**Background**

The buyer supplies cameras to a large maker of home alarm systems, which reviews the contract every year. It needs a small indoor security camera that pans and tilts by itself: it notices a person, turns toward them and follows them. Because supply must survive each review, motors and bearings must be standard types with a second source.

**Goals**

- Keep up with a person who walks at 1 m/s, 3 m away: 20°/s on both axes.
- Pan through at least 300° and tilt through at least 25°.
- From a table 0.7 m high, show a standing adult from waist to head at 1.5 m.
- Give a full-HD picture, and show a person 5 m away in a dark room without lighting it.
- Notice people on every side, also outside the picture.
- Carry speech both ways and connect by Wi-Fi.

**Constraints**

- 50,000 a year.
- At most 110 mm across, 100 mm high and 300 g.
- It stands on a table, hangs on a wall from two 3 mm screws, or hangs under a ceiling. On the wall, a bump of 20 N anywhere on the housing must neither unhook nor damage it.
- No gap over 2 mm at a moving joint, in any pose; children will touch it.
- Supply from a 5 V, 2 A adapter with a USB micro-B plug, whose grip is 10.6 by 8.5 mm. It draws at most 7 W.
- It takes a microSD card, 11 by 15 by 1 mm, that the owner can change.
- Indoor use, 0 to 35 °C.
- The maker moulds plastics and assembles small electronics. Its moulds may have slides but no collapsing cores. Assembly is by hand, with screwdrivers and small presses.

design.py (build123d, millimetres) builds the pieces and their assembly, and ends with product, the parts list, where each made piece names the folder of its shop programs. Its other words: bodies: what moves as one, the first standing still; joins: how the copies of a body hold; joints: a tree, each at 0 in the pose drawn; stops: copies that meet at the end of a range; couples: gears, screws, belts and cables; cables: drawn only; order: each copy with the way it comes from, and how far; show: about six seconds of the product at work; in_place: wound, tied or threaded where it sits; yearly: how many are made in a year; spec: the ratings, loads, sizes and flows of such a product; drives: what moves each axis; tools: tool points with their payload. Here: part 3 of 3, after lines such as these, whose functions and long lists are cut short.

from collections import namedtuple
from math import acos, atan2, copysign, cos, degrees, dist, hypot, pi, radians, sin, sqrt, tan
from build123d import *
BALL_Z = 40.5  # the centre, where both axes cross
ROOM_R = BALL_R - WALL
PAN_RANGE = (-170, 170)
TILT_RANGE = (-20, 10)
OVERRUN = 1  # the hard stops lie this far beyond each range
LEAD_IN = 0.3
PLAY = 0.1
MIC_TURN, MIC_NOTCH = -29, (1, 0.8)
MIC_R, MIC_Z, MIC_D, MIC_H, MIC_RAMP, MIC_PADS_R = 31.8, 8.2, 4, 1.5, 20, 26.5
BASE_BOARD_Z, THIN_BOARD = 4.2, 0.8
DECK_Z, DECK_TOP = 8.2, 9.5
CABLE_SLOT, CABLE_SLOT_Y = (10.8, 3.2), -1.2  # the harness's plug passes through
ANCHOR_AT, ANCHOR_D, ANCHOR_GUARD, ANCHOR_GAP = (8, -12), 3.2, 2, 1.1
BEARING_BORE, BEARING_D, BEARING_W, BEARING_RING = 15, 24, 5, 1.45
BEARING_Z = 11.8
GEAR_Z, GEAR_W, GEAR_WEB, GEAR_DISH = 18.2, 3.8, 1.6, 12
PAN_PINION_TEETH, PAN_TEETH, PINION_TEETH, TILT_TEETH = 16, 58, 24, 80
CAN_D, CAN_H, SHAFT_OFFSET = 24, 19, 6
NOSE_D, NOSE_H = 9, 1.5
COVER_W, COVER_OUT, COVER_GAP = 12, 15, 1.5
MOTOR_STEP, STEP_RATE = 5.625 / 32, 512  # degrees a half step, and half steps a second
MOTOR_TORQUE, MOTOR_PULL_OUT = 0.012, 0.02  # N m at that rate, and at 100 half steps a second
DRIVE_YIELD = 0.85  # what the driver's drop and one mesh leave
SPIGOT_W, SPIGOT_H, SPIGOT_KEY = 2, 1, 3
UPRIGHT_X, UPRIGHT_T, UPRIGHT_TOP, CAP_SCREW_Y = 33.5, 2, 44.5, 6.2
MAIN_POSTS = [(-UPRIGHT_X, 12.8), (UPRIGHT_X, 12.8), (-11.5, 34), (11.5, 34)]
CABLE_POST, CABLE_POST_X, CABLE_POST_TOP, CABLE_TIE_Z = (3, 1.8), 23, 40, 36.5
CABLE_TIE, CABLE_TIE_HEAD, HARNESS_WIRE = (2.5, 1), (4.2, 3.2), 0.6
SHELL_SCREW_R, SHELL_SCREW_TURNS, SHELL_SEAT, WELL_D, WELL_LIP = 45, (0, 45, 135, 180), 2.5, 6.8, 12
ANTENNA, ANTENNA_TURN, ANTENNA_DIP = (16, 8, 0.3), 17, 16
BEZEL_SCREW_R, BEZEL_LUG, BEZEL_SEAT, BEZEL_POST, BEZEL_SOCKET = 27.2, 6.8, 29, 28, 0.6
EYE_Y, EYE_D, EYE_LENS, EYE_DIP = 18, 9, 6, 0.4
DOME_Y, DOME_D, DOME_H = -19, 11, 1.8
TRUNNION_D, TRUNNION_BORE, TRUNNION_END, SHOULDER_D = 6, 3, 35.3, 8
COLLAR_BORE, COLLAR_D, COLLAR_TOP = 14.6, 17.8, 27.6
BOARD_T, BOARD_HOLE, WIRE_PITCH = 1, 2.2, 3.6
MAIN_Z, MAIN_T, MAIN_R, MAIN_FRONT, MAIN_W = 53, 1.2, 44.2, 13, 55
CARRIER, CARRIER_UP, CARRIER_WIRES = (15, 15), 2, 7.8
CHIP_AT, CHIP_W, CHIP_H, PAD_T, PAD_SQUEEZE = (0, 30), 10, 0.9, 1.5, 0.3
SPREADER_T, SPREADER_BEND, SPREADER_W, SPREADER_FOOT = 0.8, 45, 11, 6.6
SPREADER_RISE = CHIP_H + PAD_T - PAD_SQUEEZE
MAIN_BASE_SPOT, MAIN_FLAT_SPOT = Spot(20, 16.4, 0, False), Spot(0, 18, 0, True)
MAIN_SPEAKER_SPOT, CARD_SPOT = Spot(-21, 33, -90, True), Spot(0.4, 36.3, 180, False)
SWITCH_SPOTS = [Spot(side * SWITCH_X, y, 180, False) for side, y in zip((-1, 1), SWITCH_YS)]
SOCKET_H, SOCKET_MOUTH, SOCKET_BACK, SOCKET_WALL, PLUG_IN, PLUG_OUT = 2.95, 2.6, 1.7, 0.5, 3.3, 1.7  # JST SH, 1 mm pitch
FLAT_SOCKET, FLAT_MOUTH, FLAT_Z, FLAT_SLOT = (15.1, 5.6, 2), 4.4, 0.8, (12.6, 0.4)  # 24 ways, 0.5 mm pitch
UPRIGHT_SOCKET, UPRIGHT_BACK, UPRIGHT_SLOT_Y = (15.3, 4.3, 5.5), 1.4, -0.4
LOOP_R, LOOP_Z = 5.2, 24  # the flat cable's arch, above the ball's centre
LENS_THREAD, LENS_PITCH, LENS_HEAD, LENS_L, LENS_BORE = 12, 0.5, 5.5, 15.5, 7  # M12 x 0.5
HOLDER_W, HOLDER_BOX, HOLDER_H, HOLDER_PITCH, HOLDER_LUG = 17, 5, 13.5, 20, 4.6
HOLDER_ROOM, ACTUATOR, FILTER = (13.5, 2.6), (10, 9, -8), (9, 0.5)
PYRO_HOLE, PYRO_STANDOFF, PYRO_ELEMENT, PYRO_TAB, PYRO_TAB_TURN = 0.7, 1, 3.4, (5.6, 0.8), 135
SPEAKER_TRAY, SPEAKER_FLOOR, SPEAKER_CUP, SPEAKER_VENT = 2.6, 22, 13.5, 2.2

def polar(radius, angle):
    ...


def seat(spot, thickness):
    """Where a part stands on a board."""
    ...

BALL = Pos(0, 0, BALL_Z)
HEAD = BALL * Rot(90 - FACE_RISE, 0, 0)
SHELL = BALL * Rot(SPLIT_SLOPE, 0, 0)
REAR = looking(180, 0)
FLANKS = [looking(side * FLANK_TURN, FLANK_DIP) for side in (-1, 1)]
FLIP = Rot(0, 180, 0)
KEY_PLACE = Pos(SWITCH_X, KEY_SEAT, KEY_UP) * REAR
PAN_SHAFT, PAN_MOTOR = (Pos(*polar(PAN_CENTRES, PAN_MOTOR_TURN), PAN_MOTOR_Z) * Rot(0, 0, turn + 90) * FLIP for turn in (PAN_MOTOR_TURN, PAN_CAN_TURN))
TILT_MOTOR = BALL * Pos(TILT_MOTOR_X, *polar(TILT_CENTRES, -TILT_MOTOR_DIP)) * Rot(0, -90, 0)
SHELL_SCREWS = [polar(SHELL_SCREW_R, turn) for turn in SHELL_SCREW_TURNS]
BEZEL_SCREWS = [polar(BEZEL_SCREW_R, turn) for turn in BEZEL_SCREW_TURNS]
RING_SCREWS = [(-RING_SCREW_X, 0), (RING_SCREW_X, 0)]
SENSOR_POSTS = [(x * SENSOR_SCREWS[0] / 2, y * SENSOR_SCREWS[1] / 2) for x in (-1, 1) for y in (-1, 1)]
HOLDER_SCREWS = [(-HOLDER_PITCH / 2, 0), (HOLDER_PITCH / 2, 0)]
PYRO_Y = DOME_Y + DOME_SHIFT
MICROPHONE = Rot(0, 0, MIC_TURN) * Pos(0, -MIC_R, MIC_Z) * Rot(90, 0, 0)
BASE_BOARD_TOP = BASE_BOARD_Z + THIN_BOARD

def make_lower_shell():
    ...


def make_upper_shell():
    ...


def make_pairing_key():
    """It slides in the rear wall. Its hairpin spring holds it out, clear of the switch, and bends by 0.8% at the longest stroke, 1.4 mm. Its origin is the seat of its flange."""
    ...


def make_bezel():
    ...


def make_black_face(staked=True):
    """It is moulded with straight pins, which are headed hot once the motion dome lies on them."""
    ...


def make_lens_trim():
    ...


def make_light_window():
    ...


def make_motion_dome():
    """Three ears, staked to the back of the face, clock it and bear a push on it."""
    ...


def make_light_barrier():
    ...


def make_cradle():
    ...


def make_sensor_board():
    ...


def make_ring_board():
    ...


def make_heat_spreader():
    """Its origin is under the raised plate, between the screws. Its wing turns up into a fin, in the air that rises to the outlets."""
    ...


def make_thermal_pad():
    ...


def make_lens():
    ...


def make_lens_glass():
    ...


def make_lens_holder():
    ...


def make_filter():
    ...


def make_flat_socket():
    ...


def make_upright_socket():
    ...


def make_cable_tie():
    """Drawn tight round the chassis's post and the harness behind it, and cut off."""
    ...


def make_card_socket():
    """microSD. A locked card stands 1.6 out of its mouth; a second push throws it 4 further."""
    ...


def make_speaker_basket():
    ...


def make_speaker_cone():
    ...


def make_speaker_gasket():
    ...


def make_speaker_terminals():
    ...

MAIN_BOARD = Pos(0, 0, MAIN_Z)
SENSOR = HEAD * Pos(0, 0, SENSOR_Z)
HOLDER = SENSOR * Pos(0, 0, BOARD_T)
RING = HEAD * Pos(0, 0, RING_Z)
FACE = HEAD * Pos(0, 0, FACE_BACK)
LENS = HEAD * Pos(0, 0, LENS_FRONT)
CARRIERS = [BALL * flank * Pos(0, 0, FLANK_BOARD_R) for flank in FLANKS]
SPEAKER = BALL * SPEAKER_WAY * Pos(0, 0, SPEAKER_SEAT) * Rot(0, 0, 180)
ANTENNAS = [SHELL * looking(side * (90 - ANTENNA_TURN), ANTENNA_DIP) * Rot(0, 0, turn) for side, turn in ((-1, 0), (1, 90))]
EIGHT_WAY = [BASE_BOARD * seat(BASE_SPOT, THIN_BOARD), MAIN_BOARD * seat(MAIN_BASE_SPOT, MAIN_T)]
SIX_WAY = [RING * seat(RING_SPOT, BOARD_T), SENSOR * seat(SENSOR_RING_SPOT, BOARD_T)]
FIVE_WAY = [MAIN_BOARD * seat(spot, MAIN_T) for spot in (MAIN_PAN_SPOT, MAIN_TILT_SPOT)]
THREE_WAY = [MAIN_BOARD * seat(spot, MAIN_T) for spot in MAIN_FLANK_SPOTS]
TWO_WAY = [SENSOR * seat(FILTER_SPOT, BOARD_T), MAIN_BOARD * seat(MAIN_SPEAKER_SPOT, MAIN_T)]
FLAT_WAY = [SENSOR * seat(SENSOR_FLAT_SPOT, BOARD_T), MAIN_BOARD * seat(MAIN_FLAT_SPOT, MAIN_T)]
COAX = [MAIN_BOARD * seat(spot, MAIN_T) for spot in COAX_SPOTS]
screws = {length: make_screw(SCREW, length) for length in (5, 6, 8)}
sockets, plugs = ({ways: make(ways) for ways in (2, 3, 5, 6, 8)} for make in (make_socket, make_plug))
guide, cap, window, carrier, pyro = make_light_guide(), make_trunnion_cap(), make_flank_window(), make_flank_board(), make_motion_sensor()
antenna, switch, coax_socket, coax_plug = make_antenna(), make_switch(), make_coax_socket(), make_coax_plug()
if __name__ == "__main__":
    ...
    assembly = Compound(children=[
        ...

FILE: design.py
        MAIN_BOARD * Pos(*CHIP_AT, MAIN_T + CHIP_H - PAD_SQUEEZE) * make_thermal_pad(),  # Thermal pad-1
        MAIN_BOARD * Pos(0, MAIN_POSTS[-1][1], MAIN_T + SPREADER_RISE) * make_heat_spreader(),  # Heat spreader-1
        *[MAIN_BOARD * Pos(*at, MAIN_T + SPREADER_T * (at in MAIN_POSTS[2:])) * screws[6] for at in MAIN_POSTS],  # Main board screw
        *[MAIN_BOARD * seat(spot, MAIN_T) * switch for spot in SWITCH_SPOTS],  # Switch
        MAIN_BOARD * seat(CARD_SPOT, MAIN_T) * make_card_socket(),  # Card socket-1
        SHELL * make_lower_shell(),  # Lower shell-1
        SHELL * make_upper_shell(),  # Upper shell-1
        *[SHELL * Pos(*at, -SHELL_SEAT) * FLIP * screws[8] for at in SHELL_SCREWS],  # Shell screw
        SHELL * KEY_PLACE * make_pairing_key(),  # Pairing key-1
        *[BALL * flank * window for flank in FLANKS],  # Flank window
        *[place * carrier for place in CARRIERS],  # Flank board
        *[place * Pos(0, 0, THIN_BOARD + PYRO_STANDOFF) * pyro for place in CARRIERS],  # Motion sensor
        RING * Pos(0, PYRO_Y, BOARD_T + PYRO_STANDOFF) * pyro,  # Motion sensor-3
        SPEAKER * make_speaker_basket(),  # Speaker-1
        SPEAKER * make_speaker_cone(),  # Speaker cone-1
        SPEAKER * make_speaker_gasket(),  # Speaker gasket-1
        SPEAKER * make_speaker_terminals(),  # Speaker terminals-1
        *[place * antenna for place in ANTENNAS],  # Antenna
        HEAD * make_cradle(),  # Cradle-1
        SENSOR * make_sensor_board(),  # Sensor board-1
        *[SENSOR * Pos(*at) * FLIP * screws[6] for at in SENSOR_POSTS],  # Sensor board screw
        HOLDER * make_lens_holder(),  # Lens holder-1
        HOLDER * Pos(0, 0, HOLDER_ROOM[1]) * make_filter(),  # Day and night filter-1
        *[SENSOR * Pos(*at) * FLIP * screws[5] for at in HOLDER_SCREWS],  # Holder screw
        LENS * make_lens(),  # Lens-1
        LENS * make_lens_glass(),  # Lens glass-1
        RING * make_ring_board(),  # Ring board-1
        *[RING * Pos(*at, BOARD_T) * screws[5] for at in RING_SCREWS],  # Ring board screw
        HEAD * Pos(0, 0, COLLAR_TOP) * make_light_barrier(),  # Light barrier-1
        HEAD * make_bezel(),  # Bezel-1
        *[HEAD * Pos(*at, BEZEL_SEAT) * screws[6] for at in BEZEL_SCREWS],  # Bezel screw
        FACE * make_black_face(),  # Black face-1
        FACE * make_lens_trim(),  # Lens trim-1
        FACE * Pos(0, EYE_Y) * make_light_window(),  # Light window-1
        FACE * Pos(0, DOME_Y) * make_motion_dome(),  # Motion dome-1
        *[place * sockets[8] for place in EIGHT_WAY],  # Harness socket
        *[place * plugs[8] for place in EIGHT_WAY],  # Harness plug
        *[place * sockets[6] for place in SIX_WAY],  # Ring socket
        *[place * plugs[6] for place in SIX_WAY],  # Ring plug
        *[place * sockets[5] for place in FIVE_WAY],  # Motor socket
        *[place * plugs[5] for place in FIVE_WAY],  # Motor plug
        *[place * sockets[3] for place in THREE_WAY],  # Flank socket
        *[place * plugs[3] for place in THREE_WAY],  # Flank plug
        *[place * sockets[2] for place in TWO_WAY],  # Small socket
        *[place * plugs[2] for place in TWO_WAY],  # Small plug
        FLAT_WAY[0] * make_flat_socket(),  # Flat cable socket-1
        FLAT_WAY[1] * make_upright_socket(),  # Upright socket-1
        Pos(CABLE_POST_X, 0, CABLE_TIE_Z) * make_cable_tie(),  # Cable tie-1
        *[place * coax_socket for place in COAX],  # Coax socket
        *[place * coax_plug for place in COAX],  # Coax plug
    ])


def way(place, direction):
    return list((place * Pos(direction)).position - place.position)


# A point of a lead; pitch runs from one wire to the next, and the wires step aside by the stagger, to one side and the other in turn
Station = namedtuple("Station", "body place at heading pitch stagger", defaults=[(0, 0, 0), (0, 0, 0)])


def lead(d, finishes, *stations):
    """Wires that run side by side."""
    def point(station, k):
        at = Vector(station.at) + Vector(station.pitch) * (k - (len(finishes) - 1) / 2) + Vector(station.stagger) * (-1) ** k
        return [station.body, list((station.place * Pos(at)).position), way(station.place, Vector(station.heading).normalized())]

    return [{"d": d, "finish": f"{finish} plastic", "through": [point(station, k) for station in stations]} for k, finish in enumerate(finishes)]


def plug_end(body, place, leaving):
    return Station(body, place, (0, -SOCKET_MOUTH - PLUG_OUT, SOCKET_H / 2), (0, -1 if leaving else 1, 0), (1, 0, 0))


def bundle(body, at, heading, row):
    """A point of the harness, whose loose wires lie in two rows."""
    along, row = Vector(heading).normalized(), Vector(row).normalized()
    return Station(body, ROOM, at, heading, row * HARNESS_WIRE * 0.52, along.cross(row) * HARNESS_WIRE * 0.44)


def copies(name, *numbers):
    return [f"{name}-{n}" for n in numbers]


def put(names, direction=None, travel=20):
    names = [names] if isinstance(names, str) else names
    return {"put": names, "from": list(direction), "travel": travel} if direction else {"put": names}


def plug_in(name, place):
    return put(name, way(place, (0, -1, 0)), PLUG_IN + 0.5)


def made(folder, material, finish, **more):
    return {"folder": folder, "material": material, "finish": finish, **more}


def bought(name, material, finish, grams, **more):
    return {"bought": name, "material": material, "finish": finish, "grams": grams, **more}


def connector(title, ways):
    return {f"{title} socket": bought(f"JST SH socket, {ways} ways, side entry, 1 A a contact", "PA6", "#e8e0c8 plastic", 0.03 * (ways + 2)),
            f"{title} plug": bought(f"JST SH plug, {ways} ways, keyed, 1 A a contact", "PBT", "white plastic", 0.02 * (ways + 2))}


ROOM = Location()
ABOVE, BELOW, LEFT, RIGHT = (0, 0, 1), (0, 0, -1), (-1, 0, 0), (1, 0, 0)
AHEAD, BEHIND, OPEN, SHUT = way(HEAD, ABOVE), way(HEAD, BELOW), way(SHELL, ABOVE), way(SHELL, BELOW)
WHITE, BLACK = "#f4f4f4 plastic", "black plastic"
WIRE, COAX_LEAD, FLAT_CABLE = 0.7, 1.1, 0.12  # outer diameters; the flat cable's thickness
HARNESS_WIRES = ["red", "red", "black", "black", "green", "blue", "white", "grey"]
ANCHOR_R, ANCHOR_Z = (ANCHOR_D + ANCHOR_GAP) / 2, (BASE_BOARD_TOP + DECK_Z) / 2
LOOP_Y = MAIN_FLAT_SPOT.y + UPRIGHT_SLOT_Y - LOOP_R
MOTOR_WIRES, RING_WIRES = ["red", "orange", "yellow", "#e88fb0", "blue"], ["red", "black", "white", "yellow", "green", "black"]
STEPPER = "geared stepper motor 24BYJ48, 5 V 0.2 A, 1:32, can 24 mm, shaft 5 mm"
LOUDSPEAKER = "small loudspeaker 28 x 5, 8 ohm, 0.5 W"
OBJECTIVE = "board lens M12 x 0.5, f 2.8 mm, F 2.0, 108 degrees, glass"
FILTER_UNIT = "lens holder M12 with switched infrared cut filter, 5 V 0.15 A pulse"
PAN_RATIO, TILT_RATIO = PAN_TEETH / PAN_PINION_TEETH, TILT_TEETH / PINION_TEETH
SPEAKER_PARTS = ["Speaker-1", "Speaker cone-1", "Speaker gasket-1", "Speaker terminals-1"]
MAIN_UNDER = ["Harness socket-2", "Motor socket-1", "Motor socket-2", "Card socket-1", "Switch-1", "Switch-2"]
MAIN_OVER = ["Processor-1", "Upright socket-1", "Small socket-2", "Flank socket-1", "Flank socket-2", "Coax socket-1", "Coax socket-2"]
SENSOR_UNDER = ["Flat cable socket-1", "Ring socket-2", "Small socket-1"]
BASE_OVER = ["USB socket-1", "Harness socket-1"]

product = {
    "name": "Spherical pan-tilt tracking camera",
    "yearly": 50000,
    "pieces": {
        "Base cup": made("base_cup", "ABS", WHITE),
        "Foot ring": made("foot_ring", "rubber EPDM", "dark grey rubber"),
        "Network light guide": made("light_guide", "PC", "#c5dc50 plastic"),
        "Power light guide": made("light_guide", "PC", "#8fd3f0 plastic"),
        "Base board": made("base_board", "FR4", "green"),
        "Microphone boot": made("microphone_boot", "rubber EPDM", "black rubber"),
        "Base deck": made("base_deck", "PA6-GF30", "dark grey plastic"),
        "Thrust ring": made("thrust_ring", "acetal (POM)", "#e6e2d6 plastic"),
        "Spindle": made("spindle", "acetal (POM)", "#e6e2d6 plastic"),
        "Bearing retainer": made("bearing_retainer", "galvanised steel DX51D", "zinc steel"),
        "Chassis": made("chassis", "PA6-GF30", "dark grey plastic"),
        "Pan pinion": made("pan_pinion", "PA6", "#efe6c8 plastic"),
        "Pinion": made("pinion", "PA6", "#efe6c8 plastic"),
        "Trunnion cap": made("trunnion_cap", "acetal (POM)", "#e6e2d6 plastic"),
        "Main board": made("main_board", "FR4", "green"),
        "Thermal pad": made("thermal_pad", "silicone", "#7fa8c9 rubber"),  # filled with ceramic, 2 W/mK
        "Heat spreader": made("heat_spreader", "aluminium 5052-H32", "black anodised aluminium"),
        "Lower shell": made("lower_shell", "ABS", WHITE),
        "Upper shell": made("upper_shell", "ABS", WHITE),
        "Pairing key": made("pairing_key", "ABS", "light grey plastic"),
        "Flank window": made("flank_window", "HDPE", "#ececec plastic"),  # tinted to pass body heat
        "Flank board": made("flank_board", "FR4", "green"),
        "Cradle": made("cradle", "PC-ABS", BLACK),
        "Sensor board": made("sensor_board", "FR4", "black"),
        "Ring board": made("ring_board", "FR4", "black"),
        "Light barrier": made("light_barrier", "foam", "black foam"),  # soft and open-celled: it presses with about 1 N
        "Bezel": made("bezel", "ABS", "#e4e4e4 plastic"),
        "Black face": made("black_face", "PC", "#080808 plastic", set=True),  # dyed to pass only infrared
        "Lens trim": made("lens_trim", "ABS", "#55565a plastic"),
        "Light window": made("light_window", "PC", "#26282b plastic"),  # smoked, and clear enough for daylight
        "Motion dome": made("motion_dome", "HDPE", "#1c2024 plastic"),  # tinted to pass body heat
        "Bearing inner ring": {"bought": "BEARING 6802"},
        "Bearing outer ring": {"bought": "BEARING 6802"},
        "Motor": bought(STEPPER, "zinc steel", "zinc steel", 29),
        "Motor cover": bought(STEPPER, "ABS", "blue plastic", 2),
        "Motor shaft": bought(STEPPER, "brass", "brass", 2),
        "Lens": bought(OBJECTIVE, "aluminium", "#2c2c2e plastic", 4.5, threads=[{"male": True, "d": LENS_THREAD, "pitch": LENS_PITCH, "from": [0, 0, -LENS_HEAD], "to": [0, 0, -LENS_L]}]),
        "Lens glass": bought(OBJECTIVE, "glass", "clear", 0.4),
        "Lens holder": bought(FILTER_UNIT, "PC", BLACK, 3.5, threads=[{"male": False, "d": LENS_THREAD, "pitch": LENS_PITCH, "from": [0, 0, HOLDER_H], "to": [0, 0, HOLDER_BOX + 1]}]),
        "Day and night filter": bought(FILTER_UNIT, "glass", "clear", 0.1),
        "Motion sensor": bought("digital pyroelectric motion sensor AS312, TO-5, 3.3 V", "steel", "nickel", 0.9),
        "Microphone": bought("electret microphone capsule 4 x 1.5, with leads, -42 dB", "aluminium", "aluminium", 0.05),
        "Processor": bought("video processor chip with memory, QFN-72, H.264 1080p, 0.7 W", "epoxy", BLACK, 0.3),
        "Switch": bought("tactile switch 3.5 x 2.9, side push, 12 V 50 mA", "steel", "nickel", 0.04),
        "Speaker": bought(LOUDSPEAKER, "zinc steel", "zinc steel", 5.2),
        "Speaker cone": bought(LOUDSPEAKER, "paper or polyester film", "black", 0.16, flexible=True),
        "Speaker gasket": bought(LOUDSPEAKER, "grey board", "grey", 0.08),
        "Speaker terminals": bought(LOUDSPEAKER, "epoxy board with solder pads", "green", 0.03),
        "Antenna": bought("self-adhesive foil antenna 2.4 GHz, 16 x 8, with coaxial lead", "polyimide", "#b0651e plastic", 0.4),
        "USB socket": bought("USB micro-B socket, 5 V 2 A", "stainless steel 304", "nickel", 0.3),
        "Card socket": bought("microSD card socket DM3AT, push-push, 1.68 high", "stainless steel 304", "nickel", 0.4),
        "Flat cable socket": bought("flat cable socket, 24 ways, 0.5 mm pitch, 0.5 A a contact", "LCP", "#e8e0c8 plastic", 0.3),
        "Upright socket": bought("flat cable socket, top entry, 24 ways, 0.5 mm pitch, 0.5 A a contact", "LCP", "#e8e0c8 plastic", 0.45),
        "Cable tie": bought("cable tie 2.5 x 100", "PA6", "white plastic", 0.1),
        "Coax socket": bought("U.FL coaxial socket", "brass", "gold", 0.02),
        "Coax plug": bought("U.FL coaxial plug", "brass", "gold", 0.05),
        **connector("Harness", 8), **connector("Ring", 6), **connector("Motor", 5), **connector("Flank", 3), **connector("Small", 2),
        **{f"{name} screw": {"bought": f"TAPPING {size}"} for name, size in (
            ("Base", "2x6"), ("Spindle", "2x8"), ("Retainer", "2x5"), ("Chassis", "2x6"), ("Motor", "2.9x6.5"), ("Cap", "2x8"), ("Main board", "2x6"),
            ("Shell", "2x8"), ("Sensor board", "2x6"), ("Ring board", "2x5"), ("Bezel", "2x6"), ("Holder", "2x5"))},
    },

    "bodies": {
        "base": ["Base cup-1"],
        "ball": ["Chassis-1", "Bearing outer ring-1", "Bearing retainer-1", "Lower shell-1", "Upper shell-1", "Pairing key-1", "Main board-1", "Thermal pad-1", "Heat spreader-1",
                 "Harness plug-2", "Small plug-2", "Cable tie-1", *MAIN_UNDER, *MAIN_OVER, *SPEAKER_PARTS,
                 *[c for name in ("Retainer screw", "Motor", "Motor cover", "Trunnion cap", "Flank window", "Flank board", "Motion sensor", "Antenna", "Motor plug", "Flank plug", "Coax plug")
                   for c in copies(name, 1, 2)],
                 *[c for name in ("Chassis screw", "Motor screw", "Cap screw", "Main board screw", "Shell screw") for c in copies(name, 1, 2, 3, 4)]],
        "head": ["Cradle-1", "Sensor board-1", "Lens holder-1", "Day and night filter-1", "Lens-1", "Lens glass-1", "Ring board-1", "Motion sensor-3", "Light barrier-1", "Bezel-1",
                 "Black face-1", "Lens trim-1", "Light window-1", "Motion dome-1", "Ring socket-1", "Small plug-1", *SENSOR_UNDER, *copies("Ring plug", 1, 2),
                 *copies("Holder screw", 1, 2), *copies("Ring board screw", 1, 2), *copies("Sensor board screw", 1, 2, 3, 4), *copies("Bezel screw", 1, 2, 3, 4)],
        "pan pinion": ["Motor shaft-1", "Pan pinion-1"],
        "tilt pinion": ["Motor shaft-2", "Pinion-1"],
    },
    # Foot ring, thermal pad and antennas are self-adhesive
    # Plugs hold by their own friction lugs
    # The pairing key is glued by the foot of its spring alone; its button slides free.
    # The lens is focused in its thread before a drop of glue locks it.
    "joins": [
        ["Foot ring-1", "Base cup-1", "glue"], ["Network light guide-1", "Base cup-1", "glue"], ["Power light guide-1", "Base cup-1", "glue"],
        ["Microphone boot-1", "Microphone-1", "press"], ["Microphone boot-1", "Base cup-1", "glue"], ["Spindle-1", "Bearing inner ring-1", "press"], ["Bearing outer ring-1", "Chassis-1", "press"],
        ["Thermal pad-1", "Heat spreader-1", "glue"], ["Upper shell-1", "Lower shell-1", "snap"], ["Cable tie-1", "Chassis-1", "tie"], ["Speaker gasket-1", "Lower shell-1", "glue"],
        ["Black face-1", "Bezel-1", "snap"], ["Lens trim-1", "Black face-1", "glue"], ["Light window-1", "Black face-1", "glue"], ["Black face-1", "Motion dome-1", "stake"],
        ["Pan pinion-1", "Motor shaft-1", "press"], ["Pinion-1", "Motor shaft-2", "press"], ["Pairing key-1", "Lower shell-1", "glue"],
        ["Lens-1", "Lens holder-1", "glue"], ["Lens glass-1", "Lens-1", "glue"], ["Day and night filter-1", "Lens holder-1", "glue"], ["Motion sensor-3", "Ring board-1", "solder"], ["Ring socket-1", "Ring board-1", "solder"],
        *[[part, board, "solder"] for board, parts in (("Base board-1", BASE_OVER), ("Main board-1", MAIN_UNDER + MAIN_OVER), ("Sensor board-1", SENSOR_UNDER)) for part in parts],
        *[[f"{a}-{n}", f"{b}-{n}", how] for n in (1, 2) for a, b, how in (
            ("Motion sensor", "Flank board", "solder"), ("Motion sensor", "Flank window", "snap"),
            *[(f"{title} plug", f"{title} socket", "press") for title in ("Harness", "Ring", "Motor", "Flank", "Small", "Coax")])],
        *[[f"{name}-{n}", "Lower shell-1", how] for n in (1, 2) for name, how in (("Flank window", "snap"), ("Antenna", "glue"))],
    ],
    "joints": [
        {"name": "pan", "type": "hinge", "on": "base", "moves": "ball", "at": [0, 0, BEARING_Z + BEARING_W / 2], "axis": ABOVE, "range": PAN_RANGE},
        {"name": "tilt", "type": "hinge", "on": "ball", "moves": "head", "at": [0, 0, BALL_Z], "axis": LEFT, "range": TILT_RANGE},
        {"name": "pan pinion", "type": "hinge", "on": "ball", "moves": "pan pinion", "at": list(PAN_MOTOR.position), "axis": ABOVE},
        {"name": "tilt pinion", "type": "hinge", "on": "ball", "moves": "tilt pinion", "at": list(TILT_MOTOR.position), "axis": LEFT},
    ],
    "stops": [{"joint": joint, "at": end + side * OVERRUN, "between": between} for joint, ends, between in (("pan", PAN_RANGE, ["Chassis-1", "Base deck-1"]), ("tilt", TILT_RANGE, ["Cradle-1", "Chassis-1"]))
              for end, side in zip(ends, (-1, 1))],
    # Teeth, trunnions and thrust ring run in silicone grease.
    "couples": [
        {"follows": "pan pinion", "drive": "pan", "ratio": PAN_RATIO, "between": ["Pan pinion-1", "Spindle-1"]},
        {"follows": "tilt pinion", "drive": "tilt", "ratio": -TILT_RATIO, "between": ["Pinion-1", "Cradle-1"]},
    ],
    "drives": [{"joint": joint, "by": [f"Motor-{n}", f"Motor shaft-{n}"], "rated": round(MOTOR_TORQUE * ratio * DRIVE_YIELD, 3), "peak": round(MOTOR_PULL_OUT * ratio * DRIVE_YIELD, 3),
                "speed": round(MOTOR_STEP * STEP_RATE / ratio), "brake": False} for n, joint, ratio in ((1, "pan", PAN_RATIO), (2, "tilt", TILT_RATIO))],
    "tools": [{"on": "Lens-1", "at": list(LENS.position), "payload_kg": 0}],
    # Supply: a mains adapter gives 5 V, 2 A to the micro USB socket; fuse and surge diode are on the base board. There is no stop button: pulling the plug cuts everything.
    # +5V, 1.3 A at most: through the harness in the spindle to the main board; motors 2 x 0.2 A, amplifier 0.15 A, converters 0.4 A, and by the flat cable LEDs 0.1 A, imager 0.1 A, filter 0.15 A.
    # +3V3, 0.4 A, and +1V1, 0.5 A: step-down converters on the main board; processor, flash, radio, card, flank sensors, status lights.
    # +2V8, 0.03 A, +1V8, 0.01 A, and +1V2, 0.06 A: regulators on the sensor board, for the imager. A 1.8 V regulator on the main board feeds the processor's pins toward it.
    # The ring board has a 3.3 V regulator for its two sensors, whose signals it divides down to 1.8 V, and the base board one for the microphone and its preamplifier.
    # Pan and tilt motors: four outputs each of one MOSFET array on the main board, by their five-wire leads. No brakes or encoders: steps are counted from the hard stops.
    # At rest the coils are off, and the friction of the motors' own gears holds the pose, on a wall too. There the ball's weight asks 0.017 N m at most of the pan, which gives 0.037 at full speed.
    # Filter coil: bridge on the sensor board, by its two-wire lead. Speaker: amplifier on the main board, by its two-wire lead.
    # Imager: processor, by the flat cable. Infrared LEDs, light sensor and front motion sensor: processor, by the ring harness and the flat cable. The light is read between frames, with the LEDs off.
    # While it watches, the head rests at -10. The front sensor then has a zone 11 degrees below level straight ahead, and one just below level 22 degrees to each side.
    # The flank sensors carry that row on, at 58, 88, 132 and 162 degrees to each side. The motion sensors wake it; it turns and tilts toward them, and tracks by its video.
    # Flank motion sensors: processor, by their three-wire leads. Status lights, and the microphone as a balanced pair: processor, by the harness in the spindle. Antennas: radio, by their coaxial leads.
    "cables": [
        # Eight loose, finely stranded wires of AWG 30 twist with the pan between the deck's anchor and the tie on the chassis. The leg from the anchor to the plug lets the cup swing aside.
        *lead(HARNESS_WIRE, HARNESS_WIRES, plug_end("base", EIGHT_WAY[0], True), bundle("base", (0.8, 5.6, 5.9), (0.3, -1, 0), (1, 0.3, 0)), bundle("base", (4.6, 1.8, 5.8), (1, -0.8, 0), (0.8, 1, 0)),
              bundle("base", (9.6, -4.2, 5.9), (0.3, -1, 0), (1, 0.3, 0)),
              *[bundle("base", Vector(*ANCHOR_AT, ANCHOR_Z) + polar(ANCHOR_R, turn), (*polar(1, turn - 90), 0), ABOVE) for turn in (0, -90, -180)],
              bundle("base", (3.9, -5.2, 6), (-0.3, 1, 0), (-1, -0.3, 0)), bundle("base", (2.4, CABLE_SLOT_Y, DECK_TOP), (-0.2, 0, 1), LEFT), bundle("ball", (0, 0, GEAR_Z + GEAR_W), ABOVE, LEFT),
              bundle("ball", (CABLE_POST_X / 2, 1.5, 28), RIGHT, ABOVE), *[bundle("ball", (CABLE_POST_X, HARNESS_WIRE + PLAY / 2, CABLE_TIE_Z + up), ABOVE, LEFT) for up in (-2, 3)],
              plug_end("ball", EIGHT_WAY[1], False)),
        # Microphone
        *lead(WIRE, ["black", "red"], Station("base", MICROPHONE, (0, 0, 0), BELOW, (1.2, 0, 0)), Station("base", Rot(0, 0, MIC_TURN), (0, -MIC_PADS_R, BASE_BOARD_TOP), BELOW, (WIRE_PITCH, 0, 0))),
        # Motors
        *lead(WIRE, MOTOR_WIRES, Station("ball", PAN_MOTOR, (0, 1.5 - SHAFT_OFFSET - COVER_OUT, COVER_GAP - CAN_H), BELOW, RIGHT), Station("ball", BALL, (21.5, 21.5, 8.2), (-1, -1, 0), (0.5, -0.5, 0)),
              Station("ball", BALL, (17.5, 11.5, 7.6), (0, -1, 0), (WIRE, 0, 0)), Station("ball", BALL, (13.5, 7.5, 8.6), (-1, 0, 0.3), (0, -WIRE, 0)), plug_end("ball", FIVE_WAY[0], False)),
        *lead(WIRE, MOTOR_WIRES, Station("ball", TILT_MOTOR, (0, -SHAFT_OFFSET - COVER_OUT, 6 - CAN_H), (0, -1, 0), ABOVE), Station("ball", BALL, (-8.5, -1.2, -1), ABOVE, LEFT),
              plug_end("ball", FIVE_WAY[1], False)),
        # The flat cable, polyimide with 0.018 rolled copper, is 34 long between its sockets and rolls in a free arch; its radius stays over 4, and the copper's strain swings by 0.1%
        *lead(FLAT_CABLE, ["#b0651e"], Station("head", FLAT_WAY[0], (0, -FLAT_MOUTH, FLAT_Z), (0, -1, 0)),
              *[Station("ball", BALL * Pos(0, LOOP_Y, LOOP_Z), (0, *polar(LOOP_R, turn)), (0, *polar(1, turn - 90))) for turn in (180, 90, 0)],
              Station("ball", FLAT_WAY[1], (0, UPRIGHT_SLOT_Y, UPRIGHT_SOCKET[2]), BELOW)),
        # Ring board and filter coil
        *lead(WIRE, RING_WIRES, plug_end("head", SIX_WAY[0], True), Station("head", HEAD, (9, -25, 13.5), BELOW, LEFT), plug_end("head", SIX_WAY[1], False)),
        *lead(WIRE, ["red", "black"], Station("head", HOLDER, (-3, ACTUATOR[2] - 4, 6), (-0.6, -0.8, 0), (-0.8, 0.6, 0)), Station("head", HEAD, (-6.5, -18, 10.2), BELOW, LEFT),
              plug_end("head", TWO_WAY[0], False)),
        # Speaker and flank sensors
        *lead(WIRE, ["red", "black"], Station("ball", SPEAKER, (0, -(SPEAKER_FLOOR + SPEAKER_CUP) / 4, -SPEAKER_TRAY - 1.3), (-1, 0, -0.3), (0, -1, 0)),
              Station("ball", BALL, (-14, 39.5, -0.5), (-1, -0.2, 0.3), (0, -0.8, 0)), Station("ball", BALL, (-27.8, 35.8, 12), (-0.2, -0.2, 1), (-0.5, -0.5, 0)), plug_end("ball", TWO_WAY[1], False)),
        *[wire for side, carrier, socket in zip((-1, 1), CARRIERS, THREE_WAY) for wire in lead(
            WIRE, ["black", "yellow", "red"], Station("ball", carrier, (0, CARRIER_WIRES, THIN_BOARD), ABOVE, (WIRE_PITCH, 0, 0)),
            Station("ball", BALL, (side * 41.8, 16.6, 8.5), ABOVE, (-0.3, side, 0)), plug_end("ball", socket, False))],
        # Antennas
        *lead(COAX_LEAD, ["grey"], Station("ball", ANTENNAS[0], (0, 0, ROOM_R - ANTENNA[2] - 0.3), (0, 0.8, -0.6)), Station("ball", BALL, (-39, -5.5, 0), (0, 0.4, 1)),
              Station("ball", BALL, (-33, 9, 19), (0.4, 1, 0.3)), Station("ball", BALL, (-26, 24.5, 19.5), (0.7, 0.7, 0)), Station("ball", BALL, (10.5, 33.5, 18.6), (1, 0.2, -0.4)),
              Station("ball", COAX[0], (3.6, 0, 1.7), LEFT)),
        *lead(COAX_LEAD, ["grey"], Station("ball", ANTENNAS[1], (0, 0, ROOM_R - ANTENNA[2] - 0.3), (0.8, 0, -0.6)), Station("ball", BALL, (39, -5.5, 0), (0, 0.4, 1)),
              Station("ball", BALL, (38, 9, 17.5), (-0.3, 1, 0.2)), Station("ball", COAX[1], (3.6, 0, 1.7), LEFT)),
    ],
    # A plug is listed with its socket; its lead comes with the piece at its other end. The flat cable comes with the cradle, and goes into the upright socket once the caps are on.
    "order": [
        {"group": "camera", "steps": [put("Sensor board-1"), put(SENSOR_UNDER, BEHIND), put(["Lens holder-1", "Day and night filter-1"], AHEAD), put(copies("Holder screw", 1, 2), BEHIND),
                                      put(["Lens-1", "Lens glass-1"], AHEAD), plug_in("Small plug-1", TWO_WAY[0])]},
        {"group": "ring", "steps": [put("Ring board-1"), put("Ring socket-1", BEHIND), put("Motion sensor-3", AHEAD), plug_in("Ring plug-1", SIX_WAY[0])]},
        {"group": "cradle", "steps": [put("Cradle-1"), put("@camera", BEHIND, 60), put(copies("Sensor board screw", 1, 2, 3, 4), BEHIND, 40), put("@ring", AHEAD),
                                      put(copies("Ring board screw", 1, 2), AHEAD), plug_in("Ring plug-2", SIX_WAY[1])]},
        {"group": "face", "steps": [put("Black face-1"), put(["Lens trim-1", "Light window-1"], BEHIND), put("Motion dome-1", BEHIND)]},  # the dome is staked last
        {"group": "pan drive", "steps": [put(["Motor-1", "Motor cover-1", "Motor shaft-1"]), put("Pan pinion-1", BELOW)]},
        {"group": "main board", "steps": [put("Main board-1"), put(MAIN_OVER, ABOVE), put(MAIN_UNDER, BELOW)]},
        {"group": "sink", "steps": [put("Heat spreader-1"), put("Thermal pad-1", BELOW)]},
        *[{"group": f"flank sensor {n}", "steps": [put(f"Flank board-{n}"), put(f"Motion sensor-{n}", way(FLANKS[n - 1], ABOVE))]} for n in (1, 2)],
        {"group": "lower shell", "steps": [put("Lower shell-1"), put(SPEAKER_PARTS, way(SPEAKER, BELOW), 40), put("Pairing key-1", way(SHELL * REAR, BELOW), 30),
                                           *[step for n in (1, 2) for step in (put(f"Antenna-{n}", way(ANTENNAS[n - 1], BELOW), 30), put(f"Flank window-{n}", way(FLANKS[n - 1], ABOVE)),
                                                                               put(f"@flank sensor {n}", way(FLANKS[n - 1], BELOW), 30))]]},
        {"group": "deck", "steps": [put("Base deck-1"), put("Thrust ring-1", ABOVE)]},
        {"group": "base board", "steps": [put("Base board-1"), put(BASE_OVER, ABOVE)]},
        {"group": "microphone", "steps": [put("Microphone boot-1"), put("Microphone-1", way(MICROPHONE, ABOVE), 10)]},
        put("Chassis-1"),
        put(["Bearing outer ring-1", "Bearing inner ring-1"], ABOVE, 50),
        put("Bearing retainer-1", ABOVE, 50),
        put(copies("Retainer screw", 1, 2), ABOVE, 50),
        put("Spindle-1", ABOVE, 50),
        {"put": ["Motor-2", "Motor cover-2", "Motor shaft-2"], "path": [[NOSE_H + 0.3, 0, 0], [0, 0, 50]]},
        put(copies("Motor screw", 3, 4), RIGHT, 70),
        put("@pan drive", ABOVE, 50),
        put(copies("Motor screw", 1, 2), ABOVE, 40),
        put("@main board", ABOVE, 40),
        put("@sink", ABOVE, 40),
        put(copies("Main board screw", 1, 2, 3, 4), ABOVE, 40),
        # The sockets under the board's front edge are open until the cradle comes. The harness is tied, and its free plug is dropped through the spindle.
        plug_in("Motor plug-1", FIVE_WAY[0]),
        plug_in("Motor plug-2", FIVE_WAY[1]),
        plug_in("Harness plug-2", EIGHT_WAY[1]),
        {"put": ["Cable tie-1"], "in_place": "tied"},
        {"put": ["@cradle"], "path": [[0, 0, UPRIGHT_TOP - BALL_Z + TRUNNION_D / 2 + 1], [0, -60, 12]]},
        put(copies("Trunnion cap", 1, 2), ABOVE, 50),
        put(copies("Cap screw", 1, 2, 3, 4), ABOVE, 50),
        put("Pinion-1", LEFT),  # pressed between jaws, one of which backs the motor's can
        put("Bezel-1", AHEAD, 40),
        put(copies("Bezel screw", 1, 2, 3, 4), AHEAD),
        put("Light barrier-1", AHEAD),
        put("@face", AHEAD),
        {"put": ["@lower shell"], "path": [[0, 0, -SPIGOT_H - PLAY], [90 * v for v in SHUT]]},
        put(copies("Chassis screw", 1, 2, 3, 4), BELOW),
        {"put": ["Small plug-2"], "path": [[-PLUG_IN - LEAD_IN, 0, 0], [0, -20, 30]]},
        plug_in("Flank plug-1", THREE_WAY[0]),
        plug_in("Flank plug-2", THREE_WAY[1]),
        put(copies("Coax plug", 1, 2), ABOVE, 10),
        put("Upper shell-1", OPEN, 60),
        put(copies("Shell screw", 1, 2, 3, 4), SHUT, 50),
        put("@deck", BELOW),
        put(copies("Spindle screw", 1, 2, 3), BELOW),
        # The harness has come through the deck's slot and is pressed into the anchor. It is plugged in while the cup stands aside, and lies down as the cup swings in.
        {"group": "cup", "steps": [put("Base cup-1"), {"put": ["@base board"], "path": [[0, -0.6, 0], [0, 0, 20]]}, put("@microphone", ABOVE),
                                   put(["Network light guide-1", "Power light guide-1"], ABOVE), plug_in("Harness plug-1", EIGHT_WAY[0])]},
        {"put": ["@cup"], "path": [[0, 0, -10], [0, -25, -10]]},
        put(copies("Base screw", 1, 2, 3), BELOW),
        put("Foot ring-1", BELOW),
    ],
    "show": [{"move": {"tilt": -20, "pan": -60}, "seconds": 2.6}, {"move": {"tilt": 10, "pan": 0}, "seconds": 2.6}, {"move": {"tilt": -15, "pan": 35}, "seconds": 1.5},
             {"move": {"tilt": 0, "pan": 0}, "seconds": 1.5}],
    "spec": {"size": [100, 100, 90], "grams": 250, "volts": 5, "watts": 7},
}
